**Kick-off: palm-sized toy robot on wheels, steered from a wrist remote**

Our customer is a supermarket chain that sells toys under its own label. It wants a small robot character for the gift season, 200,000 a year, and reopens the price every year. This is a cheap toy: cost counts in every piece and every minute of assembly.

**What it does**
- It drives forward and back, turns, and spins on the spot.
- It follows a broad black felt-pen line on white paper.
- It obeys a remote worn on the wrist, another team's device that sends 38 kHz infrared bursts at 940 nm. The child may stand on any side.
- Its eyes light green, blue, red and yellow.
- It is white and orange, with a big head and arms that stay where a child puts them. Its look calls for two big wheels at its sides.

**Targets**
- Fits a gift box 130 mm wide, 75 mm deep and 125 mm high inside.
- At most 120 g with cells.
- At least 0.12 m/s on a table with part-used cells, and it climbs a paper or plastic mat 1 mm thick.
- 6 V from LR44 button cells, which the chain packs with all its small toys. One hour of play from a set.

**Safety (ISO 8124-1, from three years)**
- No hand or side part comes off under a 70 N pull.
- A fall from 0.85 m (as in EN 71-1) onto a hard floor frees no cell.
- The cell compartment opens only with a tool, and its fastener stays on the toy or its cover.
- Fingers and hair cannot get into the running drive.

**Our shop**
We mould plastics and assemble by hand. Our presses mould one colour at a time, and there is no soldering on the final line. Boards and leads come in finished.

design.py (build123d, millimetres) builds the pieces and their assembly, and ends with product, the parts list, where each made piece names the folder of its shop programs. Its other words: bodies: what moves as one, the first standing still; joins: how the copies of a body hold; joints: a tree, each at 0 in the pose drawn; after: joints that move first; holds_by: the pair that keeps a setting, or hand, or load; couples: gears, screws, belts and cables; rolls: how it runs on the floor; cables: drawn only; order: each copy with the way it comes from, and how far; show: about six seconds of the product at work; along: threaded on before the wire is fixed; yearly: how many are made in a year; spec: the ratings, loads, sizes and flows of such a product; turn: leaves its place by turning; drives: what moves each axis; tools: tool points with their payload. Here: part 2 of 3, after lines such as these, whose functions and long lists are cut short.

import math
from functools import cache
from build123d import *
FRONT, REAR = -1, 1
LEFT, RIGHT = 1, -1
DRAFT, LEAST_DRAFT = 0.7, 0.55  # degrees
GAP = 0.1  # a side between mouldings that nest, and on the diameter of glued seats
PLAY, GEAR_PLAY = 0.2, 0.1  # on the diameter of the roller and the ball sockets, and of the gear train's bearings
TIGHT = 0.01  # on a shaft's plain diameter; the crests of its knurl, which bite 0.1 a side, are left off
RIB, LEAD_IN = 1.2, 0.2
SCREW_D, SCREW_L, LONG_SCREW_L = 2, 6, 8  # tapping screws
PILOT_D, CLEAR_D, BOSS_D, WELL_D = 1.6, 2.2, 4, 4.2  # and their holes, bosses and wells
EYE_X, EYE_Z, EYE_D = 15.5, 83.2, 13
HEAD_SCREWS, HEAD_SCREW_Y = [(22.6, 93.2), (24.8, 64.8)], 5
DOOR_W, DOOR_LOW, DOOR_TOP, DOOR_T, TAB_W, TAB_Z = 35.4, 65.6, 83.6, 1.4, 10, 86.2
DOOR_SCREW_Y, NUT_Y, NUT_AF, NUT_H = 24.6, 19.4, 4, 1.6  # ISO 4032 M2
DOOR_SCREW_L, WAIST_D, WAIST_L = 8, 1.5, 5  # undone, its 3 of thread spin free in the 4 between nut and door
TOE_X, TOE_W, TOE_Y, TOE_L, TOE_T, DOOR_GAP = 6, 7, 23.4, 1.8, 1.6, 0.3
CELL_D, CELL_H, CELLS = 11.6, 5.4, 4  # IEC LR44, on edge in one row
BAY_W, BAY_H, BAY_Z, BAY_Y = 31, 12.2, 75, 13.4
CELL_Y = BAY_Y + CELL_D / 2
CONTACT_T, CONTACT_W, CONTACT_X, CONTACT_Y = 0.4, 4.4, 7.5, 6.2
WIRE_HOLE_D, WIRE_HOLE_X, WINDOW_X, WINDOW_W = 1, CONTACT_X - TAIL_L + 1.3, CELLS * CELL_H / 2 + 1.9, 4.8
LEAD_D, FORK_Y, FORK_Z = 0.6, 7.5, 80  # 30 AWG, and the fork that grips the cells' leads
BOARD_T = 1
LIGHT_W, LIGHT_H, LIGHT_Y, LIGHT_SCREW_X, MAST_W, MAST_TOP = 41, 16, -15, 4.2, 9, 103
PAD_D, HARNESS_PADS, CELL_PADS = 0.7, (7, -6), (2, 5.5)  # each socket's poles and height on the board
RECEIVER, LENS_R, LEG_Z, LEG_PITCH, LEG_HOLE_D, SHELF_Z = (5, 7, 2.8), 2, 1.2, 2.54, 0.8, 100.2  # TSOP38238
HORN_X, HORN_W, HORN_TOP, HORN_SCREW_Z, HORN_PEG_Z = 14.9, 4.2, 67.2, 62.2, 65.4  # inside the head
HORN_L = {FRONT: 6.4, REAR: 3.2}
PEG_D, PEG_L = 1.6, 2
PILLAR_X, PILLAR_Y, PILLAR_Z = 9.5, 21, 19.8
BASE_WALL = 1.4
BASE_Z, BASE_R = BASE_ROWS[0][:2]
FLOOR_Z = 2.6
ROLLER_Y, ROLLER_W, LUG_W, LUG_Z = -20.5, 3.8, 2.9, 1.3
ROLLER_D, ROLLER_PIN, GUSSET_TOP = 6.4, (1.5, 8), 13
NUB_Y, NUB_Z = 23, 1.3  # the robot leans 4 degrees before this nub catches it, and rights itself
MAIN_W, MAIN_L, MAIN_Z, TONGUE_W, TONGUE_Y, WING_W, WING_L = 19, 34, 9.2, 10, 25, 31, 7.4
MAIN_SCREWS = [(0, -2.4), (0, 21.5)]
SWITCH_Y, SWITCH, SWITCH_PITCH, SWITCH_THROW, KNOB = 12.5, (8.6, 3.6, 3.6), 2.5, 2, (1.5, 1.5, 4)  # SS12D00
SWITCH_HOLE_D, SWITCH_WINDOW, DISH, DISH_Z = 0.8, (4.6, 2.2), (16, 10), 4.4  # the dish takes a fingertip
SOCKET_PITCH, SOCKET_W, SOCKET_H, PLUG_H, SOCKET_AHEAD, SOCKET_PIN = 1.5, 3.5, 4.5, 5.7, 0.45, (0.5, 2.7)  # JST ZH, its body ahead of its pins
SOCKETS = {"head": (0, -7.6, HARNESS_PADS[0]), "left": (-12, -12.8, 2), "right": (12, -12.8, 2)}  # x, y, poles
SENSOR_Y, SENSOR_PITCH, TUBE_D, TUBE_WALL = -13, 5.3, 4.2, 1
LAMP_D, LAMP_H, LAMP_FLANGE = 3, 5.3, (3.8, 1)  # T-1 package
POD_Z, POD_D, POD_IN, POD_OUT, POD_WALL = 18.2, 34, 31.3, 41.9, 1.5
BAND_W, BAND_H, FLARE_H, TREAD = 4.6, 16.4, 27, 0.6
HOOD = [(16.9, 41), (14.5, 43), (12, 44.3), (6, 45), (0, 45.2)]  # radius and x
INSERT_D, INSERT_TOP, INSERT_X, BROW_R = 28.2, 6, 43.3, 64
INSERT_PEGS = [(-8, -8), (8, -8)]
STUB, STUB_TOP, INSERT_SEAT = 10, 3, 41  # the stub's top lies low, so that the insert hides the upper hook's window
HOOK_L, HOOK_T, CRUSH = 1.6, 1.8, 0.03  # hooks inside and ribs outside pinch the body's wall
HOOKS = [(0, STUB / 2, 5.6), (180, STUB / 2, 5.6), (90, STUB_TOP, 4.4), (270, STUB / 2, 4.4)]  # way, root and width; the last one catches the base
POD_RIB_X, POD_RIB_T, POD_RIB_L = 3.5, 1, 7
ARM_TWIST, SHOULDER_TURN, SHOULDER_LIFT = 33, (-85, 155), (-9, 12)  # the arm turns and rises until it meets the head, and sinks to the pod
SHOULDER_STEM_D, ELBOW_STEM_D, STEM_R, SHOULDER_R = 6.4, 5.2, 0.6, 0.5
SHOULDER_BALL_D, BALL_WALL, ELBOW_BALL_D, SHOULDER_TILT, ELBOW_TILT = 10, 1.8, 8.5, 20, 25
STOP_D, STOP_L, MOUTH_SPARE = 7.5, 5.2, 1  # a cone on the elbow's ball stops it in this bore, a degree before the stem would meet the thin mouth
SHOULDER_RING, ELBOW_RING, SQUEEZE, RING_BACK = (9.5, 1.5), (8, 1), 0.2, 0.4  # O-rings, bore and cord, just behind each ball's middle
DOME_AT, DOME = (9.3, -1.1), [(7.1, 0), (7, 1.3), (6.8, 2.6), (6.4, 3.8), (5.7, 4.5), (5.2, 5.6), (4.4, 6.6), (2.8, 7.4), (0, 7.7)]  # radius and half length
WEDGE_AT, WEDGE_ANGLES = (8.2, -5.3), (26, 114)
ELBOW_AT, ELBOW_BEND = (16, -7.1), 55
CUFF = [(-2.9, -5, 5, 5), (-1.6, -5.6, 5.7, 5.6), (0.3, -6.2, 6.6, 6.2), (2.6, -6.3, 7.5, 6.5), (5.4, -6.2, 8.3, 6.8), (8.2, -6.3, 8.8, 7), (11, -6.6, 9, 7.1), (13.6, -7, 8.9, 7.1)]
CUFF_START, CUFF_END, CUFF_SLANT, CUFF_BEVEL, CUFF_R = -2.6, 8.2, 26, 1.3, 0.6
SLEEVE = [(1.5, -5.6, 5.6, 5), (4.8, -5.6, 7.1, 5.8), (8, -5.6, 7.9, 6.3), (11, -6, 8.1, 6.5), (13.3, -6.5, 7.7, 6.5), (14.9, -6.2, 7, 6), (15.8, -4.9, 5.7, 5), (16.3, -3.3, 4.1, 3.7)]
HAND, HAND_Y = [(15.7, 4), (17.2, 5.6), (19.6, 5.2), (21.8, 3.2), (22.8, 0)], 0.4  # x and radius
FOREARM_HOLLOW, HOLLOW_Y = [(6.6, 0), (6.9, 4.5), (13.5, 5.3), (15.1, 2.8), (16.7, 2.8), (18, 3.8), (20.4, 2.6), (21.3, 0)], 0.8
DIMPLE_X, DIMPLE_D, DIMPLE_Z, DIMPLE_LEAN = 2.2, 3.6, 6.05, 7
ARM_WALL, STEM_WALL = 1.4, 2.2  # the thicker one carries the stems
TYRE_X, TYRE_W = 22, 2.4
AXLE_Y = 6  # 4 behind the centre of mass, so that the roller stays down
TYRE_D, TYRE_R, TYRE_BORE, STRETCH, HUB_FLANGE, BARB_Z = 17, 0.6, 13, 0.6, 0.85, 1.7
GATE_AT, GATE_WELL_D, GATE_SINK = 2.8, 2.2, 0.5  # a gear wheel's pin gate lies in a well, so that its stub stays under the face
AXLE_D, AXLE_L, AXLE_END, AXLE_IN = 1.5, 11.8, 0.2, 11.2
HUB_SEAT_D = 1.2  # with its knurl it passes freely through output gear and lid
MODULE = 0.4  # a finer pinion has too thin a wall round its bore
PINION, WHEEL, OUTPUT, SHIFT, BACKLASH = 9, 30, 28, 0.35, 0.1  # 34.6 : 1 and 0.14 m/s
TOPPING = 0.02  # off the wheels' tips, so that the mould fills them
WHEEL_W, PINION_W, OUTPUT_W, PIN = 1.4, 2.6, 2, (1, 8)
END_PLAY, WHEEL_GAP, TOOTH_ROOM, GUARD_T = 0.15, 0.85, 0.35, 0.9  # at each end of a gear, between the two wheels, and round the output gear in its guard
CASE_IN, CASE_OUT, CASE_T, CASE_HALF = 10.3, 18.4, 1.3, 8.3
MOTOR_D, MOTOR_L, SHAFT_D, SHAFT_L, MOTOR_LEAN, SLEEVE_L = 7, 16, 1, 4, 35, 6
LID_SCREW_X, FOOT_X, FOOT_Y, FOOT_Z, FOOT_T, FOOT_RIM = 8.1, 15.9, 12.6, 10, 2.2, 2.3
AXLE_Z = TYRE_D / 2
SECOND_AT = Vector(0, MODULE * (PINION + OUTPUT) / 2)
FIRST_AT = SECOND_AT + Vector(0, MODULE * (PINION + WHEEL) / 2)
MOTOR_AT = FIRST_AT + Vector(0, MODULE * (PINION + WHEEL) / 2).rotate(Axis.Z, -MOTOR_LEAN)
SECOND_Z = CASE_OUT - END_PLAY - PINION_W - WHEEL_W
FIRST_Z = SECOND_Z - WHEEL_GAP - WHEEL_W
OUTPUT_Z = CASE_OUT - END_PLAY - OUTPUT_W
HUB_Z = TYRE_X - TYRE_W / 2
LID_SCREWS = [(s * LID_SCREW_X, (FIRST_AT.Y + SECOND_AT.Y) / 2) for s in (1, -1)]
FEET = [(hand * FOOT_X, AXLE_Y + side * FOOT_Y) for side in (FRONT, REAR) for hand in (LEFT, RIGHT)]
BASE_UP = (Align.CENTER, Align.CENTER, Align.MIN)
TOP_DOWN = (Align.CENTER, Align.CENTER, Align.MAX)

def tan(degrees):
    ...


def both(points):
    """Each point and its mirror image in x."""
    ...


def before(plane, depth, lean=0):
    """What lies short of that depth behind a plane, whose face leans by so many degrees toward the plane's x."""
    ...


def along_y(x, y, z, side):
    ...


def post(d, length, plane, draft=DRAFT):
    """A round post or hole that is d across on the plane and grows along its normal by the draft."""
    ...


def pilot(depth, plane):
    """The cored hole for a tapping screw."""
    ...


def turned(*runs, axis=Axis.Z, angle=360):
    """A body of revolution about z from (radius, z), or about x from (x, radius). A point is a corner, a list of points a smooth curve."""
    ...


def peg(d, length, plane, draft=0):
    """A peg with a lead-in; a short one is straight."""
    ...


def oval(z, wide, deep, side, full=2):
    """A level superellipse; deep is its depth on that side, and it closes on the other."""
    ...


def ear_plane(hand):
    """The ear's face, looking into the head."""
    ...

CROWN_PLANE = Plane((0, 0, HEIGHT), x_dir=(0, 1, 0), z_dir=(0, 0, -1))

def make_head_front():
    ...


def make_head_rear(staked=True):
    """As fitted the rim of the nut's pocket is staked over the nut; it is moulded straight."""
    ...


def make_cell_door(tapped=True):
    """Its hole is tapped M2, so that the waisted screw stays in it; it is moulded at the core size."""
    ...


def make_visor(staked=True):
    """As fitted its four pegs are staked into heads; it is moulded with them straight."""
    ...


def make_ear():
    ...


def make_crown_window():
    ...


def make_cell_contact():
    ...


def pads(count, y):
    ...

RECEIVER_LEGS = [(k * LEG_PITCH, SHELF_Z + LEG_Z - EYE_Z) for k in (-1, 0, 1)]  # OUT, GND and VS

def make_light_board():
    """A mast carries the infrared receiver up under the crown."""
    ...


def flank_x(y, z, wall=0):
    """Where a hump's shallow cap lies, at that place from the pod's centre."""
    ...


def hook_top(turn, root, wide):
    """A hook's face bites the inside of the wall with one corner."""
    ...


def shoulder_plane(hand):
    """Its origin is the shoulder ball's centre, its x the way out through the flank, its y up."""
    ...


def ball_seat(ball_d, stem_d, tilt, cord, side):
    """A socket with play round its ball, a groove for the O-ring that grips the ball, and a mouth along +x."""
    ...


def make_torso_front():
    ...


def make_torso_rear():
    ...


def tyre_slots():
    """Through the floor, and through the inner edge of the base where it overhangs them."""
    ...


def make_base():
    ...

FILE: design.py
SENSORS = [(k * SENSOR_PITCH, SENSOR_Y) for k in (0, LEFT, RIGHT)]


def gear_guards(wall):
    """The troughs in which the output gears run, or with a wall the blisters that close them from below."""
    r, start, end = tip_radius(OUTPUT) + TOOTH_ROOM + wall, OUTPUT_Z - TOOTH_ROOM - wall, CASE_OUT + GAP + wall
    drum = turned((start - 0.2, 0), (start, r), (end, r), (end + 0.2, 0), axis=Axis.X).rotate(Axis.X, 90)
    return [Pos(0, AXLE_Y, AXLE_Z) * Rot(0, 0, turn) * drum for turn in (0, 180)]


def dish(wall):
    """The hollow round the switch's knob."""
    with BuildPart() as hollow:
        with BuildSketch(Plane((0, SWITCH_Y, FLOOR_Z))):
            SlotOverall(*(size + 3 * wall for size in DISH))
        extrude(amount=DISH_Z - FLOOR_Z + wall, taper=45)
    return hollow.part


def make_chassis():
    """The floor: its dished rim, the gears' guards and the roller's lugs show."""
    lip, pin_z = BASE_R - BASE_WALL - 2 * GAP, ROLLER_D / 2
    with BuildPart() as chassis:
        rim = [(BASE_R - 3, FLOOR_Z), (BASE_R - 1.2, FLOOR_Z + 0.3), (BASE_R - 0.4, BASE_Z - 0.6), (BASE_R - 0.2, BASE_Z)]
        add(turned((0, FLOOR_Z), rim, (lip, BASE_Z), (lip, BASE_Z + RIB), (lip - 1, BASE_Z + RIB), (lip - 1, BASE_Z), (0, BASE_Z)))
        with Locations((0, -BASE_R, BASE_Z)):
            Box(ROLLER_W + 2 * LUG_W + 1.4, 8, 3, align=BASE_UP, mode=Mode.SUBTRACT)
        with Locations(*both([(BASE_R, AXLE_Y, BASE_Z)])):
            Box(2 * (BASE_R - FOOT_X + BOSS_D), 2 * (FOOT_Y + BOSS_D), 3, align=BASE_UP, mode=Mode.SUBTRACT)
        # pillars for the torso's screws, bosses for the gearboxes and the board, and the line sensor's tubes, which bear the board's front
        pillars = both([(PILLAR_X, -PILLAR_Y), (PILLAR_X, PILLAR_Y)])
        bosses = [(x, y, FOOT_Z, LONG_SCREW_L - FOOT_T) for x, y in FEET] + [(x, y, MAIN_Z, SCREW_L - BOARD_T) for x, y in MAIN_SCREWS]
        down = lambda x, y, z: Plane((x, y, z), z_dir=(0, 0, -1))
        add([post(WELL_D + 2 * RIB - 0.2, PILLAR_Z - FLOOR_Z - 1, down(x, y, PILLAR_Z)) for x, y in pillars])
        add([post(BOSS_D, z - FLOOR_Z - 1, down(x, y, z)) for x, y, z, _ in bosses])
        with BuildSketch(Plane.XY.offset(MAIN_Z)):
            with Locations((0, SENSOR_Y)):
                SlotCenterToCenter(2 * SENSOR_PITCH, TUBE_D + 2 * TUBE_WALL)
        extrude(amount=FLOOR_Z + 1 - MAIN_Z, taper=-DRAFT)
        # ribs beside the roller, from the tubes to the front pillars
        with BuildSketch(Plane.XY.offset(MAIN_Z - 1)):
            with Locations(*both([(ROLLER_W / 2 + LUG_W + RIB, SENSOR_Y - TUBE_D / 2)])):
                Rectangle(RIB - 2 * GAP, PILLAR_Y + SENSOR_Y - TUBE_D / 2, align=(Align.CENTER, Align.MAX))
        extrude(amount=FLOOR_Z + 2 - MAIN_Z, taper=-DRAFT)
        add([dish(RIB - GAP), *(guard & before(Plane.XY, FLOOR_Z + 1) for guard in gear_guards(GUARD_T))])
        # the roller's lugs, and the nub that keeps the robot from tipping back
        with BuildSketch(Plane.YZ):
            with Locations((ROLLER_Y, (LUG_Z + BASE_Z - 0.5) / 2)):
                RectangleRounded(4.6, BASE_Z - 0.5 - LUG_Z, 0.5)
        extrude(amount=ROLLER_W / 2 + 0.3 + LUG_W, both=True)
        with Locations((0, NUB_Y)):
            add(turned([(0, NUB_Z), (1.3, NUB_Z + 0.4), (2.4, FLOOR_Z + 0.2)], (0, FLOOR_Z + 0.2)))
        add([post(WELL_D, PILLAR_Z, down(x, y, PILLAR_Z - RIB - GAP)) for x, y in pillars], mode=Mode.SUBTRACT)
        add([post(CLEAR_D, 3, down(x, y, PILLAR_Z + 1), 0) for x, y in pillars], mode=Mode.SUBTRACT)
        add([pilot(grip + 0.6, down(x, y, z)) for x, y, z, grip in bosses], mode=Mode.SUBTRACT)
        add([dish(0), *gear_guards(0), *(post(TUBE_D, MAIN_Z, down(x, y, MAIN_Z)) for x, y in SENSORS)], mode=Mode.SUBTRACT)
        with BuildSketch(Plane.YZ):
            with Locations((ROLLER_Y, pin_z + 1)):
                SlotCenterToCenter(2, ROLLER_PIN[0] + GAP, rotation=90)
        extrude(amount=ROLLER_PIN[1] / 2 + GAP, both=True, mode=Mode.SUBTRACT)
        # openings for the tyres, the roller and the switch's knob
        with BuildSketch():
            add(tyre_slots())
            with Locations((0, ROLLER_Y)):
                Rectangle(ROLLER_W + 0.6, ROLLER_D + 0.8)
            with Locations((0, SWITCH_Y)):
                RectangleRounded(*SWITCH_WINDOW, 0.4)
        extrude(amount=DISH_Z + RIB, mode=Mode.SUBTRACT)
    return chassis.part


def make_roller():
    bore, r, w = (ROLLER_PIN[0] + PLAY) / 2, ROLLER_D / 2, ROLLER_W / 2
    with BuildPart() as roller:
        add(turned((bore, -w), [(r - 1, -w), (r - 0.25, -w * 0.55), (r, 0), (r - 0.25, w * 0.55), (r - 1, w)], (bore, w)))
    return roller.part


def socket_pins(name):
    x, y, poles = SOCKETS[name]
    return [(x + aside, y) for aside, _ in pads(poles, y)]


def lamp_legs(x, y):
    return [(x, y + way * LEG_PITCH / 2) for way in (1, -1)]


SWITCH_PINS = [(k * SWITCH_PITCH, SWITCH_Y) for k in (-1, 0, 1)]


def make_main_board():
    with BuildPart() as board:
        with BuildSketch() as outline:
            Rectangle(MAIN_W, MAIN_L)
            Rectangle(TONGUE_W, TONGUE_Y, align=(Align.CENTER, Align.MIN))
            with Locations((0, -MAIN_L / 2)):
                Rectangle(WING_W, WING_L, align=(Align.CENTER, Align.MIN))
            fillet(outline.vertices(), 1)
            with Locations(*MAIN_SCREWS):
                Circle(CLEAR_D / 2, mode=Mode.SUBTRACT)
            with Locations(*SWITCH_PINS):
                Circle(SWITCH_HOLE_D / 2, mode=Mode.SUBTRACT)
            with Locations(*(leg for at in SENSORS for leg in lamp_legs(*at))):
                Circle(LEG_HOLE_D / 2, mode=Mode.SUBTRACT)
            with Locations(*(pin for name in SOCKETS for pin in socket_pins(name))):
                Circle(PAD_D / 2, mode=Mode.SUBTRACT)
        extrude(amount=BOARD_T)
    return board.part


# ---------------------------------------------------------------- pods, drawn with z outward and y up


def pod_barrel(r, *face):
    """Crowned in the middle, where its mould parts."""
    middle = (POD_IN + POD_OUT) / 2
    return turned((0, POD_IN), (r - 0.1, POD_IN), (r, middle), *face)


def insert_outline(wider):
    with BuildSketch() as outline:
        Circle(INSERT_D / 2 + wider)
        with Locations((0, INSERT_TOP - BROW_R)):
            Circle(BROW_R + wider, mode=Mode.INTERSECT)
    return outline.sketch


def below_brow(wider, x):
    return post(2 * (BROW_R + wider), 7, Plane((0, INSERT_TOP - BROW_R, x), x_dir=(0, -1, 0)), 8)


def make_pod():
    r, middle, floor, tip = POD_D / 2, (POD_IN + POD_OUT) / 2, INSERT_SEAT - RIB, hook_top(*HOOKS[-1]) - HOOK_T
    with BuildPart() as room:
        add(turned((0, POD_IN - 1), (r - POD_WALL - 0.05, POD_IN - 1), (r - POD_WALL - 0.2, floor + 0.3), [(r - POD_WALL - 0.2, floor + 0.3), *[(a - 0.7, x - 1.3) for a, x in HOOD[1:-1]], (0, HOOD[-1][1] - 1.4)]))
        add(below_brow(RIB + 0.2, floor), mode=Mode.SUBTRACT)
        add([post(PEG_D + 2, 4, Plane((x, y, INSERT_SEAT - PEG_L))) for x, y in INSERT_PEGS], mode=Mode.SUBTRACT)
    with BuildPart() as pod:
        add(pod_barrel(r, HOOD))
        add(below_brow(2 * GAP, POD_OUT), mode=Mode.SUBTRACT)
        with BuildSketch(Plane.YZ):  # the tread: a bevelled band that flares to full width above and below
            for way in (1, -1):
                edge, out = middle + way * (BAND_W / 2 - 0.3), middle + way * (POD_OUT - middle + 1)
                wide = BAND_H / 2 + (FLARE_H - BAND_H) / 2 * abs(out - edge) / (POD_OUT - middle - BAND_W / 2)
                Polygon(*[(-BAND_H / 2, edge), (BAND_H / 2, edge), (wide, out), (-wide, out)][::way], align=None)
        sunk = extrude(amount=r + 1, both=True, mode=Mode.PRIVATE)
        band = [(r - TREAD, middle - BAND_W / 2 - TREAD), (r + TREAD, middle - BAND_W / 2 + TREAD), (r + TREAD, middle + BAND_W / 2 - TREAD), (r - TREAD, middle + BAND_W / 2 + TREAD)]
        add(sunk - turned((0, POD_IN - 2), (r - TREAD - 0.1, POD_IN - 2), *band, (r - TREAD - 0.15, POD_OUT + 3), (0, POD_OUT + 3)), mode=Mode.SUBTRACT)
        add(room.part, mode=Mode.SUBTRACT)
        # ribs that bear on the body above and below the stub
        for way, edge, aside in ((1, STUB_TOP, POD_RIB_X), (-1, -STUB / 2, POD_RIB_X - POD_RIB_T / 2)):
            with BuildSketch(Plane.XY.offset(flank_x(aside, edge) + CRUSH * (way > 0))):
                with Locations(*both([(POD_RIB_X, (edge - way * RIB / 2 + way * POD_RIB_L) / 2)])):
                    Rectangle(POD_RIB_T, POD_RIB_L - abs(edge) + RIB / 2)
            add(extrude(amount=15, taper=-LEAST_DRAFT, mode=Mode.PRIVATE) & room.part.translate((0, 0, 0.5)).fuse(before(Plane.XY, POD_IN + 1)))
        # the stub with its hooks
        stub_end, stub_h = Plane((0, (STUB_TOP - STUB / 2) / 2, tip)), STUB_TOP + STUB / 2
        with BuildSketch(stub_end):
            Rectangle(STUB - GAP, stub_h - GAP)
        extrude(amount=floor - tip + 0.5, taper=-LEAST_DRAFT)
        for turn, root, wide in HOOKS:
            with BuildSketch(Plane.XY.offset(tip)):
                Rectangle(root + HOOK_L, wide, rotation=turn, align=(Align.MIN, Align.CENTER))
            extrude(amount=hook_top(turn, root, wide) - tip)
        with BuildSketch(stub_end):
            Rectangle(STUB - 2 * RIB, stub_h - 2 * RIB)
        extrude(amount=floor - tip, taper=LEAST_DRAFT, mode=Mode.SUBTRACT)
        add(hook_windows(), mode=Mode.SUBTRACT)
        extrude(insert_outline(GAP).moved(Pos(0, 0, INSERT_SEAT)), amount=5, mode=Mode.SUBTRACT)
        add([post(PEG_D + GAP, 5, Plane((x, y, floor - 2)), 0) for x, y in INSERT_PEGS], mode=Mode.SUBTRACT)
    return pod.part


def hook_windows():
    """The ways by which the mould reaches the pod's hooks, under the insert."""
    with BuildPart() as windows:
        for turn, root, wide in HOOKS:
            top = hook_top(turn, root, wide)
            with BuildSketch(Plane.XY.offset(top)):
                with Locations(Rot(0, 0, turn) * Pos(root + HOOK_L / 2 + 0.05, 0)):
                    Rectangle(HOOK_L + 0.3, wide + 0.2)
            extrude(amount=INSERT_SEAT - top + 0.5, taper=-LEAST_DRAFT)
    return windows.solids()


def make_pod_insert():
    r = INSERT_D / 2 + 0.5
    with BuildPart() as insert:
        add(turned((0, INSERT_SEAT), (r, INSERT_SEAT), [(r * f, INSERT_X - (INSERT_X - POD_OUT) * f * f) for f in (1, 0.66, 0.33, 0)]))
        extrude(insert_outline(0).moved(Pos(0, 0, INSERT_SEAT - 1)), amount=5, mode=Mode.INTERSECT)
        add([peg(PEG_D, PEG_L, Plane((x, y, INSERT_SEAT), z_dir=(0, 0, -1))) for x, y in INSERT_PEGS])
    return insert.part


# ---------------------------------------------------------------- arms, each link two halves that meet at z = 0


def wedge(inset):
    """The shoulder's two flat faces, toward the elbow and toward the torso."""
    one, other = (Vector(1, 0).rotate(Axis.Z, a) for a in WEDGE_ANGLES)
    tip = Vector(WEDGE_AT) + (one + other) * inset / one.cross(other).Z
    with BuildPart() as block:
        with BuildSketch() as outline:
            Polygon(tip, tip + one * 20, tip + (one + other) * 20, tip + other * 20, align=None)
            if not inset:
                fillet(outline.vertices().sort_by_distance(tip)[0], 1.2)
        extrude(amount=10, taper=2)
    return block.part


SHOULDER_PEGS, FOREARM_PEGS = [DOME_AT, ELBOW_AT], [(4.8, 5.7), (11.7, HOLLOW_Y)]
ELBOW = Pos(*ELBOW_AT) * Rot(0, 0, -ELBOW_BEND)


def stem(d, start, end):
    return turned((start, 0), (start, d / 2), (end, d / 2), (end, 0), axis=Axis.X, angle=180)


def stop_cone():
    """At the elbow's full tilt one flank lies along the forearm's bore."""
    root, tip = (Vector(along, (STOP_D - GAP) / 2).rotate(Axis.Z, -ELBOW_TILT) for along in (0, STOP_L))
    return turned((root.X, 0), (root.X, root.Y), (tip.X, tip.Y), (tip.X, 0), axis=Axis.X, angle=180)


@cache
def shoulder_half():
    with BuildPart() as room:
        with Locations(DOME_AT):
            add(turned((0, 0), [(DOME[0][0] - ARM_WALL, 0), (DOME[3][0] - ARM_WALL, DOME[3][1] - 0.6), (DOME[6][0] - 1, DOME[6][1] - 1.1), (0, DOME[-1][1] - ARM_WALL)]))
        add(wedge(STEM_WALL), mode=Mode.INTERSECT)
        add(post(PEG_D + 2, 8, Plane(DOME_AT)), mode=Mode.SUBTRACT)
    with BuildPart() as shoulder:
        with Locations(DOME_AT):
            add(turned((0, 0), DOME).rotate(Axis.Z, 160))
        add(wedge(0), mode=Mode.INTERSECT)
        fillet(shoulder.edges(Select.NEW).filter_by(GeomType.BSPLINE), SHOULDER_R)
        add([stem(SHOULDER_STEM_D, 0, DOME_AT[0]), ELBOW * stem(ELBOW_STEM_D, -7, 0)])
        fillet(shoulder.edges().filter_by(GeomType.ELLIPSE).sort_by(Axis.X)[-1], STEM_R)
        add([Solid.make_sphere(SHOULDER_BALL_D / 2, angle1=0).rotate(Axis.Z, 150), ELBOW * Solid.make_sphere(ELBOW_BALL_D / 2, angle1=0).rotate(Axis.Z, 90), ELBOW * stop_cone()])
        add([room.part, Solid.make_sphere(SHOULDER_BALL_D / 2 - BALL_WALL, angle1=0)], mode=Mode.SUBTRACT)
    return shoulder.part


def swell(rows):
    sections = [oval(x, (top - under) / 2, thick, REAR).translate(((top + under) / 2, 0, 0)) for x, under, top, thick in rows]
    return Plane.YZ.location * Solid.make_loft(sections)


@cache
def forearm_half():
    with BuildPart() as cuff:
        add(swell(CUFF))
        with BuildSketch():
            Polygon((CUFF_START, -10), (CUFF_END - 10 * tan(CUFF_SLANT), -10), (CUFF_END + 10 * tan(CUFF_SLANT), 10), (CUFF_START, 10), align=None)
        extrude(amount=8, taper=4, mode=Mode.INTERSECT)
        rims = lambda: cuff.edges().filter_by(lambda edge: (edge @ 0.5).Z > 1).sort_by(Axis.X)
        chamfer(rims()[-1], CUFF_BEVEL)
        fillet(rims()[0], CUFF_R)
    with BuildPart() as room:
        with Locations((0, HOLLOW_Y)):
            add(turned(*FOREARM_HOLLOW, axis=Axis.X, angle=180))
        add(stem(STOP_D, 0, FOREARM_HOLLOW[1][0] + 1))
        add(post(PEG_D + 2, 6, Plane(FOREARM_PEGS[1])), mode=Mode.SUBTRACT)
    with BuildPart() as forearm:
        add(swell(SLEEVE))
        add(before(Plane.XY, 0), mode=Mode.SUBTRACT)
        with Locations((0, HAND_Y)):
            add(turned((HAND[0][0] - 1, 0), HAND, axis=Axis.X, angle=180))
        add(cuff.part)
        add([room.part, Rot(0, 0, 180) * ball_seat(ELBOW_BALL_D, ELBOW_STEM_D, ELBOW_TILT + MOUTH_SPARE, ELBOW_RING[1], 1)], mode=Mode.SUBTRACT)
        with Locations(Pos(DIMPLE_X, 0, DIMPLE_Z) * Rot(0, -DIMPLE_LEAN, 0)):  # a sunk ring round a low dome
            r = DIMPLE_D / 2
            add(turned([(0, 0.15), (r / 2 - 0.2, 0.11), (r - 0.4, 0)], (r + 0.6, 1), (0, 1)), mode=Mode.SUBTRACT)
    return forearm.part


def peg_half(blank, spots):
    with BuildPart() as piece:
        add(blank)
        add([peg(PEG_D, PEG_L, Plane(at, z_dir=(0, 0, -1))) for at in spots])
    return piece.part


def hole_half(blank, spots):
    with BuildPart() as piece:
        add(blank.mirror(Plane.XY))
        add([post(PEG_D + GAP, PEG_L + 0.4, Plane(at, z_dir=(0, 0, -1)), 0) for at in spots], mode=Mode.SUBTRACT)
    return piece.part


def make_shoulder_peg_half():
    return peg_half(shoulder_half(), SHOULDER_PEGS)


def make_shoulder_hole_half():
    return hole_half(shoulder_half(), SHOULDER_PEGS)


def make_forearm_peg_half():
    return peg_half(forearm_half(), FOREARM_PEGS)


def make_forearm_hole_half():
    return hole_half(forearm_half(), FOREARM_PEGS)


# ---------------------------------------------------------------- drive


def tip_radius(count):
    return MODULE * (count / 2 + 1 + SHIFT) if count == PINION else MODULE * (count / 2 + 1 - SHIFT) - TOPPING


def teeth(count):
    """Involute teeth of 20 degrees, one of them along +x. Pinions are shifted out; wheels are shifted in and give the backlash."""
    shift, thinner = (SHIFT, 0) if count == PINION else (-SHIFT, BACKLASH)
    pitch, pressure = MODULE * count / 2, math.radians(20)
    base, root, tip = pitch * math.cos(pressure), pitch - MODULE * (1.25 - shift), tip_radius(count)
    involute = lambda r: math.tan(math.acos(min(base / r, 1))) - math.acos(min(base / r, 1))
    spread = lambda r: (MODULE * (math.pi / 2 + 2 * shift * math.tan(pressure)) - thinner) / (2 * pitch) + involute(pitch) - involute(r)
    radii, step, edges = [max(base, root) + (tip - max(base, root)) * f for f in (0, 0.45, 1)], 2 * math.pi / count, []
    for k in range(count):
        spot = lambda r, way, k=k: Vector(r, 0).rotate(Axis.Z, math.degrees(k * step + way * spread(r)))
        edges += [Edge.make_three_point_arc(*(spot(r, way) for r in radii)) for way in (-1, 1)]
        edges += [Edge.make_line(spot(tip, -1), spot(tip, 1)), Edge.make_line(spot(root, 1), spot(root, -1, k + 1))]
        edges += [Edge.make_line(spot(root, way), spot(base, way)) for way in (-1, 1) if root < base]
    return Face(Wire.combine(edges)[0])


def mouth(part):
    """The lower edge of a part's bore."""
    return part.edges().filter_by(GeomType.CIRCLE).filter_by(lambda edge: edge.is_closed).group_by(Axis.Z)[0].sort_by(SortBy.RADIUS)[0]


def gate_well():
    """In the wheel's inner face, outside the ring that takes its thrust."""
    return post(GATE_WELL_D, GATE_SINK, Plane((GATE_AT, 0, 0)), -20)

def make_motor_pinion():
    with BuildPart() as pinion:
        extrude(teeth(PINION), amount=PINION_W, dir=(0, 0, 1))
        Hole((SHAFT_D - TIGHT) / 2)
        chamfer(mouth(pinion), LEAD_IN)
    return pinion.part


def make_compound_gear():
    with BuildPart() as gear:
        extrude(teeth(WHEEL), amount=WHEEL_W, dir=(0, 0, 1))
        extrude(teeth(PINION), amount=WHEEL_W + PINION_W, dir=(0, 0, 1))
        Hole((PIN[0] + GEAR_PLAY) / 2)
        chamfer(mouth(gear), LEAD_IN)
        add(gate_well(), mode=Mode.SUBTRACT)
    return gear.part


def make_output_gear():
    """Its teeth are chamfered at the end that slides into mesh."""
    with BuildPart() as gear:
        extrude(teeth(OUTPUT), amount=OUTPUT_W, dir=(0, 0, 1))
        add(post(2 * (tip_radius(OUTPUT) - LEAD_IN), OUTPUT_W + 1, Plane.XY, 45), mode=Mode.INTERSECT)
        Hole((AXLE_D - TIGHT) / 2)
        chamfer(mouth(gear), LEAD_IN)
        add(gate_well(), mode=Mode.SUBTRACT)
    return gear.part


def axle_profile():
    """Radius and height: the hub is pressed on the thin end, up to the shoulder."""
    r, seat, shoulder = AXLE_D / 2, HUB_SEAT_D / 2, HUB_Z - HUB_FLANGE - AXLE_IN
    return [(0, 0), (r - AXLE_END, 0), (r, AXLE_END), (r, shoulder), (seat, shoulder + LEAD_IN), (seat, AXLE_L - AXLE_END), (seat - AXLE_END, AXLE_L), (0, AXLE_L)]


def make_half_axle():
    with BuildPart() as axle:
        add(turned(*axle_profile()))
    return axle.part


def make_hub():
    """The tyre is stretched over its seat, and kept between the flange and a barb."""
    r, bore = (TYRE_BORE + STRETCH) / 2, (HUB_SEAT_D - TIGHT) / 2
    seat = [(r, 0), (r, BARB_Z - 0.2), (r + 0.2, BARB_Z), (r - 0.3, TYRE_W - 0.1)]
    with BuildPart() as hub:
        add(turned((bore, -HUB_FLANGE), (r + 0.5, -HUB_FLANGE), (r + 0.5, 0), *seat, (r - 1.1, TYRE_W - 0.1), (r - 1.2, 0.4), (1.8, 0.4), (1.7, TYRE_W - 0.3), (bore, TYRE_W - 0.3)))
        chamfer(mouth(hub), LEAD_IN)
    return hub.part


def make_tyre():
    with BuildPart() as tyre:
        Cylinder(TYRE_D / 2, TYRE_W, align=BASE_UP)
        fillet(tyre.edges().filter_by(GeomType.CIRCLE), TYRE_R)
        Hole(TYRE_BORE / 2)
    return tyre.part


def case_outline(wide, low, round_motor):
    with BuildSketch() as outline:
        with Locations((0, low)):
            Rectangle(2 * wide, FIRST_AT.Y - low, align=(Align.CENTER, Align.MIN))
        with Locations(FIRST_AT):
            Circle(wide)
        with Locations(MOTOR_AT):
            Circle(round_motor)
    return outline.sketch


CASE_LOW = BASE_Z + GAP - AXLE_Z
PINS = [(FIRST_AT, CASE_OUT - PIN[1] - 0.8), (SECOND_AT, CASE_OUT - PIN[1] + 0.7)]  # each gear pin's place and inner end
PINION_ROOM = tip_radius(PINION) + TOOTH_ROOM


def lead_in(d, plane):
    """The chamfer at the mouth of a hole that runs along the plane's normal."""
    return Solid.make_cone(d / 2 + LEAD_IN, d / 2 - LEAD_IN, 2 * LEAD_IN, plane)


def make_gear_case():
    rim, deep = Plane.XY.offset(CASE_OUT), CASE_OUT - CASE_IN
    inward = lambda at, z: Plane((*tuple(at)[:2], z), z_dir=(0, 0, -1))
    with BuildPart() as pocket:
        with BuildSketch(rim):
            add(case_outline(CASE_HALF - RIB, CASE_LOW - 2, MOTOR_D / 2 + 0.2))
        extrude(amount=CASE_T - deep, taper=DRAFT)
        add([post(BOSS_D, deep, inward(at, CASE_OUT)) for at in LID_SCREWS], mode=Mode.SUBTRACT)
        # the gears' thrust bosses, the second one relieved for the first wheel, and the axle's inner bearing
        thrust = post(3.2, 3, inward(SECOND_AT, SECOND_Z - END_PLAY), 0) - post(2 * (tip_radius(WHEEL) + TOOTH_ROOM), 4, inward(FIRST_AT, SECOND_Z), 0)
        add([thrust, post(3.2, 1, inward(FIRST_AT, FIRST_Z - END_PLAY), 0), post(AXLE_D + 2.2, 3, inward((0, 0), SECOND_Z - WHEEL_GAP))], mode=Mode.SUBTRACT)
    with BuildPart() as case:
        with BuildSketch(rim):
            add(case_outline(CASE_HALF, CASE_LOW, MOTOR_D / 2 + RIB + 0.2))
            with Locations(*LID_SCREWS):
                Circle(BOSS_D / 2 + GAP)
        extrude(amount=-deep, taper=DRAFT)
        # the feet
        with BuildSketch(rim):
            with Locations((0, FOOT_Z - AXLE_Z + FOOT_T / 2)):
                Rectangle(2 * (FOOT_Y + FOOT_RIM), FOOT_T + 2 * (CASE_OUT - FOOT_X) * tan(DRAFT))
        extrude(amount=FOOT_X - FOOT_RIM - CASE_OUT, taper=DRAFT)
        add([post(CLEAR_D, FOOT_T + 1, along_y(x, FOOT_Z - AXLE_Z - 0.5, z, REAR), 0) for x, z in both([(FOOT_Y, FOOT_X)])], mode=Mode.SUBTRACT)
        add(post(MOTOR_D + 2 * RIB + GAP, SLEEVE_L, inward(MOTOR_AT, CASE_IN), -DRAFT))
        add(post(PIN[0] + 2.2, CASE_IN - PINS[0][1] + 0.9, inward(FIRST_AT, CASE_IN), 0))
        add(pocket.part, mode=Mode.SUBTRACT)
        # the pins are pressed to the bottom of their holes; the axle's hole is blind too, and takes its inward thrust
        add([post(PIN[0] - TIGHT, SECOND_Z - z, inward(at, SECOND_Z), 0) for at, z in PINS], mode=Mode.SUBTRACT)
        add([post(AXLE_D + GEAR_PLAY, SECOND_Z - AXLE_IN + GAP, inward((0, 0), SECOND_Z), 0), post(2 * PINION_ROOM, 3, inward(MOTOR_AT, CASE_IN + 2), 0)], mode=Mode.SUBTRACT)
        add([lead_in(d, inward(at, z)) for d, at, z in ((PIN[0], FIRST_AT, FIRST_Z - END_PLAY), (PIN[0], SECOND_AT, SECOND_Z - END_PLAY), (AXLE_D + GEAR_PLAY, (0, 0), SECOND_Z - WHEEL_GAP))], mode=Mode.SUBTRACT)
        # the motor's seat centres it at the bottom, and opens out toward its mouth for the glue
        seat = (MOTOR_D + GAP) / 2
        with Locations(MOTOR_AT):
            add(turned((0, CASE_IN), (seat, CASE_IN), (seat, CASE_IN - 2.9), (seat + 0.1, CASE_IN - SLEEVE_L), (0, CASE_IN - SLEEVE_L)), mode=Mode.SUBTRACT)
        add([pilot(SCREW_L - 0.5, inward(at, CASE_OUT)) for at in LID_SCREWS], mode=Mode.SUBTRACT)
    return case.part


def make_gear_lid():
    with BuildPart() as lid:
        with BuildSketch(Plane.XY.offset(CASE_OUT)):
            add(case_outline(CASE_HALF, CASE_LOW, MOTOR_D / 2 + RIB + 0.2))
            with Locations(*LID_SCREWS):
                Circle(BOSS_D / 2 + GAP)
                Circle(CLEAR_D / 2, mode=Mode.SUBTRACT)
            Circle((AXLE_D + GEAR_PLAY) / 2, mode=Mode.SUBTRACT)
        extrude(amount=CASE_T)
        first_end = FIRST_Z + WHEEL_W + PINION_W + END_PLAY
        with Locations(FIRST_AT + Vector(0, 0, CASE_OUT)):
            Cylinder(1.5, CASE_OUT - first_end, align=TOP_DOWN)
        with Locations(MOTOR_AT + Vector(0, 0, CASE_OUT)):
            Cone(MOTOR_D / 2 - 0.2, MOTOR_D / 2 + 0.1, 0.6, align=TOP_DOWN)
        add([post(PIN[0] + GAP / 2, z + PIN[1] + GAP - first_end, Plane(at + Vector(0, 0, first_end)), 0) for at, z in PINS], mode=Mode.SUBTRACT)
        mouths = ((PIN[0], FIRST_AT, first_end), (PIN[0], SECOND_AT, CASE_OUT), (AXLE_D + GEAR_PLAY, Vector(), CASE_OUT))
        add([lead_in(d, Plane(at + Vector(0, 0, z))) for d, at, z in mouths], mode=Mode.SUBTRACT)
    return lid.part


# ---------------------------------------------------------------- bought parts


def pan_screw(head_d, head_h, length, point):
    with BuildPart() as screw:
        r = SCREW_D / 2
        add(turned((0, -length), (r - point / 2, -length), (r, point - length), (r, 0), (head_d / 2, 0), [(head_d / 2, head_h * 0.5), (head_d * 0.4, head_h * 0.88), (head_d * 0.28, head_h)], (0, head_h)))
        with BuildSketch(Plane.XY.offset(head_h)):
            Rectangle(2.2, 0.5)
            Rectangle(0.5, 2.2)
        extrude(amount=-1.1, mode=Mode.SUBTRACT)
    return screw.part


def make_screw():
    return pan_screw(3.8, 1.66, SCREW_L, 1.6)


def make_long_screw():
    return pan_screw(3.8, 1.66, LONG_SCREW_L, 1.6)


def make_door_screw():
    with BuildPart() as screw:
        add(pan_screw(4, 1.6, DOOR_SCREW_L, 0.3))
        add(turned((WAIST_D / 2, 0), (WAIST_D / 2, -WAIST_L), (SCREW_D, -WAIST_L), (SCREW_D, 0)), mode=Mode.SUBTRACT)
    return screw.part


def o_ring(bore, cord):
    with BuildPart() as ring:
        Torus((bore + cord) / 2, cord / 2)
    return ring.part


def make_shoulder_ring():
    return o_ring(*SHOULDER_RING)


def make_elbow_ring():
    return o_ring(*ELBOW_RING)


def make_door_nut():
    with BuildPart() as nut:
        with BuildSketch():
            RegularPolygon(NUT_AF / 2, 6, major_radius=False)
            Circle(SCREW_D / 2, mode=Mode.SUBTRACT)
        extrude(amount=NUT_H)
    return nut.part


def dowel(d, length):
    with BuildPart() as pin:
        Cylinder(d / 2, length, align=BASE_UP)
        chamfer(pin.edges().filter_by(GeomType.CIRCLE), d / 10)
    return pin.part


def make_gear_pin():
    return dowel(*PIN)


def make_roller_pin():
    return dowel(*ROLLER_PIN)


def make_cell():
    with BuildPart() as cell:
        r = CELL_D / 2
        add(turned((0, 0), (r - 0.3, 0), (r, 0.3), (r, CELL_H - 0.9), (r - 0.9, CELL_H - 0.4), (r - 1.3, CELL_H), (0, CELL_H)))
    return cell.part


def make_motor():
    with BuildPart() as motor:
        Cylinder(MOTOR_D / 2, MOTOR_L, align=TOP_DOWN)
        chamfer(motor.edges().filter_by(GeomType.CIRCLE), 0.3)
        Cylinder(SHAFT_D / 2 + 0.02, MOTOR_L - 2, align=TOP_DOWN, mode=Mode.SUBTRACT)
    return motor.part


def make_motor_shaft():
    with BuildPart() as shaft:
        with Locations((0, 0, SHAFT_L)):
            Cylinder(SHAFT_D / 2, SHAFT_L + MOTOR_L - 2.1, align=TOP_DOWN)
    return shaft.part


def make_switch():
    """Its cropped pins point up from z = 0, its knob down."""
    with BuildPart() as switch:
        Box(*SWITCH, align=TOP_DOWN)
        with Locations((0, 0, -SWITCH[2])):
            Box(KNOB[0] + SWITCH_THROW, KNOB[1] + GAP, 2, align=BASE_UP, mode=Mode.SUBTRACT)
        with Locations(*[(x, 0) for x, _ in SWITCH_PINS]):
            Cylinder(0.3, BOARD_T + 1, align=BASE_UP)
    return switch.part


def make_switch_knob():
    with BuildPart() as knob:
        with Locations((0, 0, 1.95 - SWITCH[2])):
            Box(KNOB[0], KNOB[1], KNOB[2] + 1.95, align=TOP_DOWN)
    return knob.part


def socket(poles):
    long = SOCKET_PITCH * (poles + 1)
    with BuildPart() as header:
        Box(long, SOCKET_W, SOCKET_H, align=BASE_UP)
        with Locations((0, 0, 1)):
            Box(long - 0.9, SOCKET_W - 1, SOCKET_H, align=BASE_UP, mode=Mode.SUBTRACT)
            Box(1, SOCKET_W, SOCKET_H, align=(Align.CENTER, Align.MIN, Align.MIN), mode=Mode.SUBTRACT)
        with Locations((0, SOCKET_AHEAD)), GridLocations(SOCKET_PITCH, 0, poles, 1):
            Cylinder(SOCKET_PIN[0] / 2, SOCKET_PIN[1], align=TOP_DOWN)
    return header.part


def housing(poles):
    """The keyed plug on a lead."""
    long = SOCKET_PITCH * (poles + 1)
    with BuildPart() as plug_body:
        with Locations((0, 0, 1)):
            Box(long - 0.88, SOCKET_W - 0.98, SOCKET_H - 1, align=BASE_UP)
            Box(0.9, SOCKET_W / 2, SOCKET_H - 1, align=(Align.CENTER, Align.MIN, Align.MIN))
        with Locations((0, 0, SOCKET_H)):
            Box(long, SOCKET_W - 0.6, PLUG_H - SOCKET_H, align=BASE_UP)
    return plug_body.part


def make_socket_2():
    return socket(2)


def make_socket_7():
    return socket(7)


def make_plug_2():
    return housing(2)


def make_plug_7():
    return housing(7)


def make_receiver():
    """It lies on its back, lens up and legs to the front, so that pin 1, OUT, is the leg at -x."""
    with BuildPart() as receiver:
        Box(*RECEIVER, align=BASE_UP)
        with Locations((0, 0, RECEIVER[2])):
            Sphere(LENS_R, arc_size1=0, align=BASE_UP)
        with Locations(*[(x, 0, LEG_Z) for x, _ in RECEIVER_LEGS]):
            Box(0.5, BOARD_T - LIGHT_Y, 0.4, align=(Align.CENTER, Align.MAX, Align.CENTER))
    return receiver.part


def lamp():
    """Its cropped legs point up from z = 0, its lens down."""
    r, (flange_d, flange_h) = LAMP_D / 2, LAMP_FLANGE
    with BuildPart() as part:
        Cylinder(r, LAMP_H - r, align=TOP_DOWN)
        with Locations((0, 0, r - LAMP_H)):
            Sphere(r)
        Cylinder(flange_d / 2, flange_h, align=TOP_DOWN)
        with Locations(*lamp_legs(0, 0)):
            Box(0.5, 0.5, BOARD_T + 1, align=BASE_UP)
    return part.part


def make_line_emitter():
    return lamp()


def make_line_sensor():
    return lamp()


# ---------------------------------------------------------------- places

HANDS = {"left": LEFT, "right": RIGHT}
BOARD_TOP = MAIN_Z + BOARD_T
LIGHT_PLANE = Plane((0, LIGHT_Y + BOARD_T, EYE_Z), x_dir=(1, 0, 0), z_dir=(0, -1, 0))
DOOR_PIVOT = (0, TOE_Y + 1.6, DOOR_LOW)


def outward(hand, y, z):
    """Its z points out through that flank, its y up."""
    return Plane((0, y, z), x_dir=(0, hand, 0), z_dir=(hand, 0, 0)).location


def in_gearbox(at, z, turn=0):
    return [outward(hand, AXLE_Y, AXLE_Z) * Pos(*tuple(at)[:2], z) * Rot(0, 0, turn) for hand in (LEFT, RIGHT)]


def meshed(turn, count, toward):
    """The turn of a pinion that lies in that direction from a wheel, and meshes with it."""
    return toward + 180 - (180 - (toward - turn) * count) % 360 / PINION


SECOND_TURN = meshed(0, OUTPUT, 90)
FIRST_TURN = meshed(SECOND_TURN, WHEEL, 90)
MOTOR_TURN = meshed(FIRST_TURN, WHEEL, 90 - MOTOR_LEAN)
SHOULDERS = [shoulder_plane(hand).location * Rot(-hand * ARM_TWIST, 0, 0) for hand in (LEFT, RIGHT)]
FOREARMS = [shoulder * ELBOW for shoulder in SHOULDERS]
FINGERTIPS = [forearm * Pos(HAND[-1][0], HAND_Y) for forearm in FOREARMS]
PODS = [outward(hand, 0, POD_Z) for hand in (LEFT, RIGHT)]
PLUGS = {name: Pos(x, y - SOCKET_AHEAD, BOARD_TOP) for name, (x, y, poles) in SOCKETS.items()}
HARNESS_PLUG, CELL_PLUG = (LIGHT_PLANE.location * Pos(0, y + SOCKET_AHEAD) * Rot(180, 0, 0) for _, y in (HARNESS_PADS, CELL_PADS))
TWO_POLE, SEVEN_POLE = (PLUGS["left"], PLUGS["right"], CELL_PLUG), (PLUGS["head"], HARNESS_PLUG)

if __name__ == "__main__":
    screw, long_screw, ear, contact, cell = make_screw(), make_long_screw(), make_ear(), make_cell_contact(), make_cell()
    shoulder_ring, elbow_ring = make_shoulder_ring(), make_elbow_ring()
    pod, insert = make_pod(), make_pod_insert()
    shoulder_pegs, shoulder_holes, forearm_pegs, forearm_holes = make_shoulder_peg_half(), make_shoulder_hole_half(), make_forearm_peg_half(), make_forearm_hole_half()
    case, lid, pinion, compound, output = make_gear_case(), make_gear_lid(), make_motor_pinion(), make_compound_gear(), make_output_gear()
    motor, shaft, pin, axle, hub, tyre = make_motor(), make_motor_shaft(), make_gear_pin(), make_half_axle(), make_hub(), make_tyre()
    socket_2, plug_2, socket_7, plug_7, sensor = make_socket_2(), make_plug_2(), make_socket_7(), make_plug_7(), make_line_sensor()
    assembly = Compound(children=[
        Location() * make_chassis(),  # Chassis-1
        Location() * make_base(),  # Base-1
        Pos(0, ROLLER_Y, ROLLER_D / 2) * Rot(0, 90, 0) * make_roller(),  # Roller-1
        Pos(-ROLLER_PIN[1] / 2, ROLLER_Y, ROLLER_D / 2) * Rot(0, 90, 0) * make_roller_pin(),  # Roller pin-1
        Pos(0, 0, MAIN_Z) * make_main_board(),  # Main board-1
        *[Pos(x, y, BOARD_TOP) * screw for x, y in MAIN_SCREWS],  # Main board screw
        Pos(0, SWITCH_Y, MAIN_Z) * make_switch(),  # Switch-1
        Pos(-SWITCH_THROW / 2, SWITCH_Y, MAIN_Z) * make_switch_knob(),  # Switch knob-1
        Pos(*SENSORS[0], MAIN_Z) * make_line_emitter(),  # Line emitter-1
        *[Pos(x, y, MAIN_Z) * sensor for x, y in SENSORS[1:]],  # Line sensor
        *[place * socket_2 for place in TWO_POLE],  # Two-pole socket
        *[place * plug_2 for place in TWO_POLE],  # Two-pole plug
        *[place * socket_7 for place in SEVEN_POLE],  # Seven-pole socket
        *[place * plug_7 for place in SEVEN_POLE],  # Seven-pole plug
        *[place * case for place in in_gearbox((0, 0), 0)],  # Gear case
        *[place * lid for place in in_gearbox((0, 0), 0)],  # Gear lid
        *[in_gearbox(at, CASE_OUT + CASE_T)[k] * screw for k in (0, 1) for at in LID_SCREWS],  # Lid screw
        *[Pos(x, y, FOOT_Z + FOOT_T) * long_screw for x, y in FEET],  # Foot screw
        *[place * motor for place in in_gearbox(MOTOR_AT, CASE_IN)],  # Motor
        *[place * shaft for place in in_gearbox(MOTOR_AT, CASE_IN)],  # Motor shaft
        *[place * pinion for place in in_gearbox(MOTOR_AT, CASE_IN + SHAFT_L - PINION_W, MOTOR_TURN)],  # Motor pinion
        *[place * compound for place in in_gearbox(FIRST_AT, FIRST_Z, FIRST_TURN) + in_gearbox(SECOND_AT, SECOND_Z, SECOND_TURN)],  # Compound gear
        *[place * pin for at, z in PINS for place in in_gearbox(at, z)],  # Gear pin
        *[place * output for place in in_gearbox((0, 0), OUTPUT_Z)],  # Output gear
        *[place * axle for place in in_gearbox((0, 0), AXLE_IN)],  # Half axle
        *[place * hub for place in in_gearbox((0, 0), HUB_Z)],  # Hub
        *[place * tyre for place in in_gearbox((0, 0), HUB_Z)],  # Tyre
        Location() * make_torso_front(),  # Torso front-1
        Location() * make_torso_rear(),  # Torso rear-1
        *[along_y(x, HORN_L[REAR], z, REAR).location * long_screw for x, z in both([(HORN_X, HORN_SCREW_Z)])],  # Neck screw
        *[Pos(x, y, PILLAR_Z - RIB - GAP) * Rot(180, 0, 0) * screw for x, y in both([(PILLAR_X, -PILLAR_Y), (PILLAR_X, PILLAR_Y)])],  # Base screw
        *[place * pod for place in PODS],  # Pod
        *[place * insert for place in PODS],  # Pod insert
        *[place * shoulder_pegs for place in SHOULDERS],  # Shoulder peg half
        *[place * shoulder_holes for place in SHOULDERS],  # Shoulder hole half
        *[place * forearm_pegs for place in FOREARMS],  # Forearm peg half
        *[place * forearm_holes for place in FOREARMS],  # Forearm hole half
        *[place * Pos(-RING_BACK, 0, 0) * Rot(0, 90, 0) * shoulder_ring for place in SHOULDERS],  # Shoulder ring
        *[place * Pos(RING_BACK, 0, 0) * Rot(0, 90, 0) * elbow_ring for place in FOREARMS],  # Elbow ring
        Location() * make_head_front(),  # Head front-1
        Location() * make_head_rear(),  # Head rear-1
        *[along_y(x, HEAD_SCREW_Y, z, REAR).location * screw for x, z in both(HEAD_SCREWS)],  # Head screw
        Location() * make_visor(),  # Visor-1
        *[ear_plane(hand).location * ear for hand in (LEFT, RIGHT)],  # Ear
        CROWN_PLANE.location * make_crown_window(),  # Crown window-1
        LIGHT_PLANE.location * make_light_board(),  # Light board-1
        *[along_y(x, LIGHT_Y + BOARD_T, z, REAR).location * screw for x, z in both([(LIGHT_SCREW_X, EYE_Z)])],  # Light board screw
        Pos(0, 0, SHELF_Z) * make_receiver(),  # Receiver-1
        *[Pos(0, 0, BAY_Z) * Rot(0, turn, 0) * contact for turn in (0, 180)],  # Cell contact
        *[along_y(x, CONTACT_Y - CONTACT_T, z, FRONT).location * screw for x, z in both([(CONTACT_X, BAY_Z)])],  # Contact screw
        *[Pos((k - CELLS / 2) * CELL_H, CELL_Y, BAY_Z) * Rot(0, 90, 0) * cell for k in range(CELLS)],  # Cell
        Location() * make_cell_door(),  # Cell door-1
        Pos(0, NUT_Y, TAB_Z) * Rot(90, 0, 0) * make_door_nut(),  # Door nut-1
        along_y(0, DOOR_SCREW_Y, TAB_Z, REAR).location * make_door_screw(),  # Door screw-1
    ])

UP, DOWN, AHEAD, BACK, ACROSS = [0, 0, 1], [0, 0, -1], [0, -1, 0], [0, 1, 0], [1, 0, 0]
WHITE, ORANGE, BLACK = "#f0eeec plastic", "#fa6a10 plastic", "#1c1c1e plastic"
SMOKED, INFRARED = "#0b0a14 plastic", "#34363a plastic"  # both are tinted, and pass the eyes' light and the remote's
# The motors are wound for the cells' whole voltage, and their torque and speed are those that the sagging cells allow
VOLTS, CELL_OHMS, FUSE_OHMS, DIODE_VOLTS, LOGIC_AMPS = 6, 5, 2, 0.25, 0.03
MOTOR_OHMS, FREE_RPM, RUNNING, EFFICIENCY = 120, 12000, 0.07e-3, 0.6  # the motor's running torque in N m, and what the three stages pass on
MOTOR = f"coreless DC motor 7 x 16 with knurled shaft, {VOLTS} V {VOLTS / MOTOR_OHMS} A {FREE_RPM} rpm, {MOTOR_OHMS} ohm"
SUPPLY_OHMS = CELLS * CELL_OHMS + FUSE_OHMS
IDLE_VOLTS = VOLTS - DIODE_VOLTS - LOGIC_AMPS * SUPPLY_OHMS
STALL = VOLTS / (FREE_RPM * math.pi / 30) * IDLE_VOLTS / (MOTOR_OHMS + 2 * SUPPLY_OHMS)  # N m, with both motors stalled
RUNNING_RPM = FREE_RPM * IDLE_VOLTS / VOLTS * (1 - RUNNING / STALL)
TUG = 70  # N
SLIDE_SWITCH = "slide switch SS12D00 with a 4 mm knob, 50 V 0.5 A"


def made(name, material, finish, **words):
    return {name: {"folder": name.lower().replace(" ", "_"), "material": material, "finish": finish, **words}}


def copies(name, *numbers):
    return [f"{name}-{n}" for n in numbers]


def put(names, way, travel):
    return {"put": [names] if isinstance(names, str) else names, "from": list(way), "travel": travel}


def spot(place):
    return list(place.position)


def along_x(place):
    return list(Plane(place).x_dir)


def gearbox_steps(side, n, hand):
    out, lid_screws = (hand, 0, 0), copies("Lid screw", 2 * n - 1, 2 * n)
    return [
        {"group": f"{side} axle", "steps": [{"put": [f"Half axle-{n}"]}, put(f"Output gear-{n}", out, 12)]},
        {"group": f"{side} wheel", "steps": [{"put": [f"Hub-{n}"]}, put(f"Tyre-{n}", out, 6)]},
        {"group": f"{side} gearbox", "steps": [
            {"put": [f"Gear case-{n}"]},
            put([f"Motor-{n}", f"Motor shaft-{n}"], (-hand, 0, 0), 14),
            put(f"Motor pinion-{n}", out, 10),
            put(copies("Gear pin", n, n + 2), out, 10),
            put(f"Compound gear-{n}", out, 10),
            put(f"Compound gear-{n + 2}", out, 10),
            put(f"@{side} axle", out, 12),
            put(f"Gear lid-{n}", out, 10),
            put(lid_screws, out, 8),
            put(f"@{side} wheel", out, 6),
        ]},
        put(f"@{side} gearbox", UP, 30),
    ]


def limb_steps(side, n):
    shoulder, forearm = Plane(SHOULDERS[n - 1]), Plane(FOREARMS[n - 1])
    return [
        {"group": f"{side} arm", "steps": [
            {"put": [f"Shoulder hole half-{n}"]},
            put(f"Shoulder peg half-{n}", shoulder.z_dir, 10),
            put(f"Elbow ring-{n}", forearm.x_dir, 6),
            put(f"Forearm hole half-{n}", -shoulder.z_dir, 12),
            put(f"Forearm peg half-{n}", shoulder.z_dir, 12),
            put(f"Shoulder ring-{n}", -shoulder.x_dir, 8),
        ]},
        {"group": f"{side} pod", "steps": [{"put": [f"Pod-{n}"]}, put(f"Pod insert-{n}", (HANDS[side], 0, 0), 8)]},
    ]


def lead(colour, *way):
    """A 30 AWG stranded lead through (point, direction) pairs."""
    return {"d": LEAD_D, "finish": f"{colour} plastic", "through": [["frame", list(at), list(toward)] for at, toward in way]}


def to_plug(pin):
    return (*pin, BOARD_TOP + PLUG_H), DOWN


def behind_light_board(pad):
    return LIGHT_PLANE.from_local_coords((*pad, -PLUG_H))


def cell_lead(colour, hand, pad):
    """From its contact through the fork, and round a loop that lets the face be held 25 mm off while it is plugged in."""
    x, fork = hand * WIRE_HOLE_X, (hand * LEAD_D / 2, FORK_Y + 1.5, FORK_Z)
    start = [((x, CONTACT_Y - CONTACT_T, BAY_Z), AHEAD), ((x, 3.8, BAY_Z - 2), DOWN), ((x, 6, BAY_Z - 4.5), BACK), ((x / 2, fork[1], BAY_Z - 2), UP)]
    loop = [((pad[0], 6, FORK_Z + 5), AHEAD), ((pad[0], 2.5, FORK_Z), DOWN), ((pad[0], 0, FORK_Z - 9), AHEAD), ((pad[0], -2.5, FORK_Z + 3), UP)]
    return lead(colour, *start, (fork, UP), *loop, (behind_light_board(pad), AHEAD))


def head_lead(colour, pad, pin):
    """One core of the ribbon. Its fold below the neck pays out 30 mm, so that it is plugged in before the body is lowered."""
    fold = [(-5, 58, DOWN), (-5.5, 34, DOWN), (-8, 30, AHEAD), (-10.5, 36, UP), (-13, 42, AHEAD), (-15.5, 32, DOWN), (-12, 24, (0, 1, -1))]
    return lead(colour, (behind_light_board(pad), BACK), ((pad[0], -5, 70), DOWN), *(((pin[0], y, z), toward) for y, z, toward in fold), to_plug(pin))


def motor_lead(colour, n, hand, offset, pin):
    tail = in_gearbox(MOTOR_AT, CASE_IN - MOTOR_L)[n - 1].position + Vector(0, offset, 0)
    x = -hand * 7.5 + offset / 3
    return lead(colour, (tail, (-hand, 0, 0)), ((x, tail.Y, tail.Z - 4), DOWN), ((x, -5, 19), AHEAD), ((pin[0], pin[1] + 3, 20), AHEAD), to_plug(pin))


SIDES = [(side, n, hand) for n, (side, hand) in enumerate(HANDS.items(), 1)]
MAIN_SOCKETS, LAMPS = ["Seven-pole socket-1", *copies("Two-pole socket", 1, 2)], ["Line emitter-1", *copies("Line sensor", 1, 2)]
LIGHT_PARTS = ["Seven-pole socket-2", "Two-pole socket-3", "Receiver-1"]
SCREWS = ("Main board screw", "Lid screw", "Base screw", "Head screw", "Light board screw", "Contact screw")

product = {
    "name": "Toy robot",
    "yearly": 200000,
    "pieces": {
        **made("Chassis", "ABS", ORANGE),
        **made("Base", "ABS", ORANGE),
        **made("Roller", "acetal (POM)", BLACK),
        **made("Main board", "FR4", "green plastic"),
        **made("Gear case", "ABS", WHITE),
        **made("Gear lid", "ABS", WHITE),
        **made("Motor pinion", "acetal (POM)", WHITE),
        **made("Compound gear", "acetal (POM)", WHITE),
        **made("Output gear", "acetal (POM)", BLACK),
        **made("Half axle", "cold-heading steel C10C", "nickel"),
        **made("Hub", "acetal (POM)", BLACK),
        **made("Tyre", "rubber NR", "black rubber"),
        **made("Torso front", "ABS", WHITE),
        **made("Torso rear", "ABS", WHITE),
        **made("Pod", "ABS", ORANGE),
        **made("Pod insert", "ABS", WHITE),
        **made("Shoulder peg half", "ABS", WHITE),
        **made("Shoulder hole half", "ABS", WHITE),
        **made("Forearm peg half", "ABS", WHITE),
        **made("Forearm hole half", "ABS", WHITE),
        **made("Head front", "ABS", WHITE),
        **made("Head rear", "ABS", WHITE, set=True),
        **made("Visor", "PC", SMOKED, set=True),
        **made("Ear", "ABS", ORANGE),
        **made("Crown window", "PC", INFRARED),
        **made("Light board", "FR4", "green plastic"),
        **made("Cell contact", "phosphor bronze", "nickel", flexible=True),
        **made("Cell door", "ABS", WHITE),
        **{name: {"bought": "TAPPING 2x6"} for name in SCREWS},
        **{name: {"bought": "TAPPING 2x8"} for name in ("Foot screw", "Neck screw")},
        "Door screw": {"bought": "captive pan-head screw M2 x 8, waisted", "finish": "zinc steel", "material": "steel", "grams": 0.26,
                       "threads": [{"male": True, "d": SCREW_D, "pitch": 0.4, "from": [0, 0, -WAIST_L], "to": [0, 0, -DOOR_SCREW_L]}]},
        "Door nut": {"bought": "ISO4032 M2"},
        "Shoulder ring": {"bought": "ORING 9.5x1.5"},
        "Elbow ring": {"bought": "ORING 8x1"},
        "Gear pin": {"bought": "ISO2338 1x8"},
        "Roller pin": {"bought": "ISO2338 1.5x8"},
        "Cell": {"bought": "LR44 alkaline button cell 1.5 V 150 mAh", "finish": "nickel", "material": "steel", "grams": 2},
        "Motor": {"bought": MOTOR, "finish": "nickel", "material": "steel", "grams": 2.6},
        "Motor shaft": {"bought": MOTOR, "finish": "steel", "material": "steel", "grams": 0.1},
        "Switch": {"bought": SLIDE_SWITCH, "finish": "nickel", "material": "steel", "grams": 0.25},
        "Switch knob": {"bought": SLIDE_SWITCH, "finish": BLACK, "material": "PA6", "grams": 0.02},
        "Two-pole socket": {"bought": "JST ZH header B2B-ZR, 1 A", "finish": WHITE, "material": "PA6", "grams": 0.06},
        "Two-pole plug": {"bought": "JST ZH plug ZHR-2, 1 A", "finish": WHITE, "material": "PA6", "grams": 0.06},
        "Seven-pole socket": {"bought": "JST ZH header B7B-ZR, 1 A", "finish": WHITE, "material": "PA6", "grams": 0.17},
        "Seven-pole plug": {"bought": "JST ZH plug ZHR-7, 1 A", "finish": WHITE, "material": "PA6", "grams": 0.17},
        "Line emitter": {"bought": "infrared emitter TSAL4400, T-1, 940 nm, 1.2 V 5 mA", "finish": "clear", "material": "epoxy", "grams": 0.08},
        "Line sensor": {"bought": "phototransistor SFH309FA with daylight filter, T-1", "finish": BLACK, "material": "epoxy", "grams": 0.08},
        "Receiver": {"bought": "infrared receiver TSOP38238, 38 kHz 940 nm, 2.5 to 5.5 V 1 mA", "finish": BLACK, "material": "epoxy", "grams": 0.3},
    },
    "bodies": {
        "frame": [],
        "roller": ["Roller-1"],
        "knob": ["Switch knob-1"],
        **{f"{side} wheel": [f"{name}-{n}" for name in ("Output gear", "Half axle", "Hub", "Tyre")] for side, n, hand in SIDES},
        **{f"{side} second gear": [f"Compound gear-{n + 2}"] for side, n, hand in SIDES},
        **{f"{side} first gear": [f"Compound gear-{n}"] for side, n, hand in SIDES},
        **{f"{side} rotor": [f"Motor shaft-{n}", f"Motor pinion-{n}"] for side, n, hand in SIDES},
        **{f"{side} shoulder": [f"Shoulder peg half-{n}", f"Shoulder hole half-{n}"] for side, n, hand in SIDES},
        **{f"{side} forearm": [f"Forearm peg half-{n}", f"Forearm hole half-{n}", f"Elbow ring-{n}"] for side, n, hand in SIDES},
    },
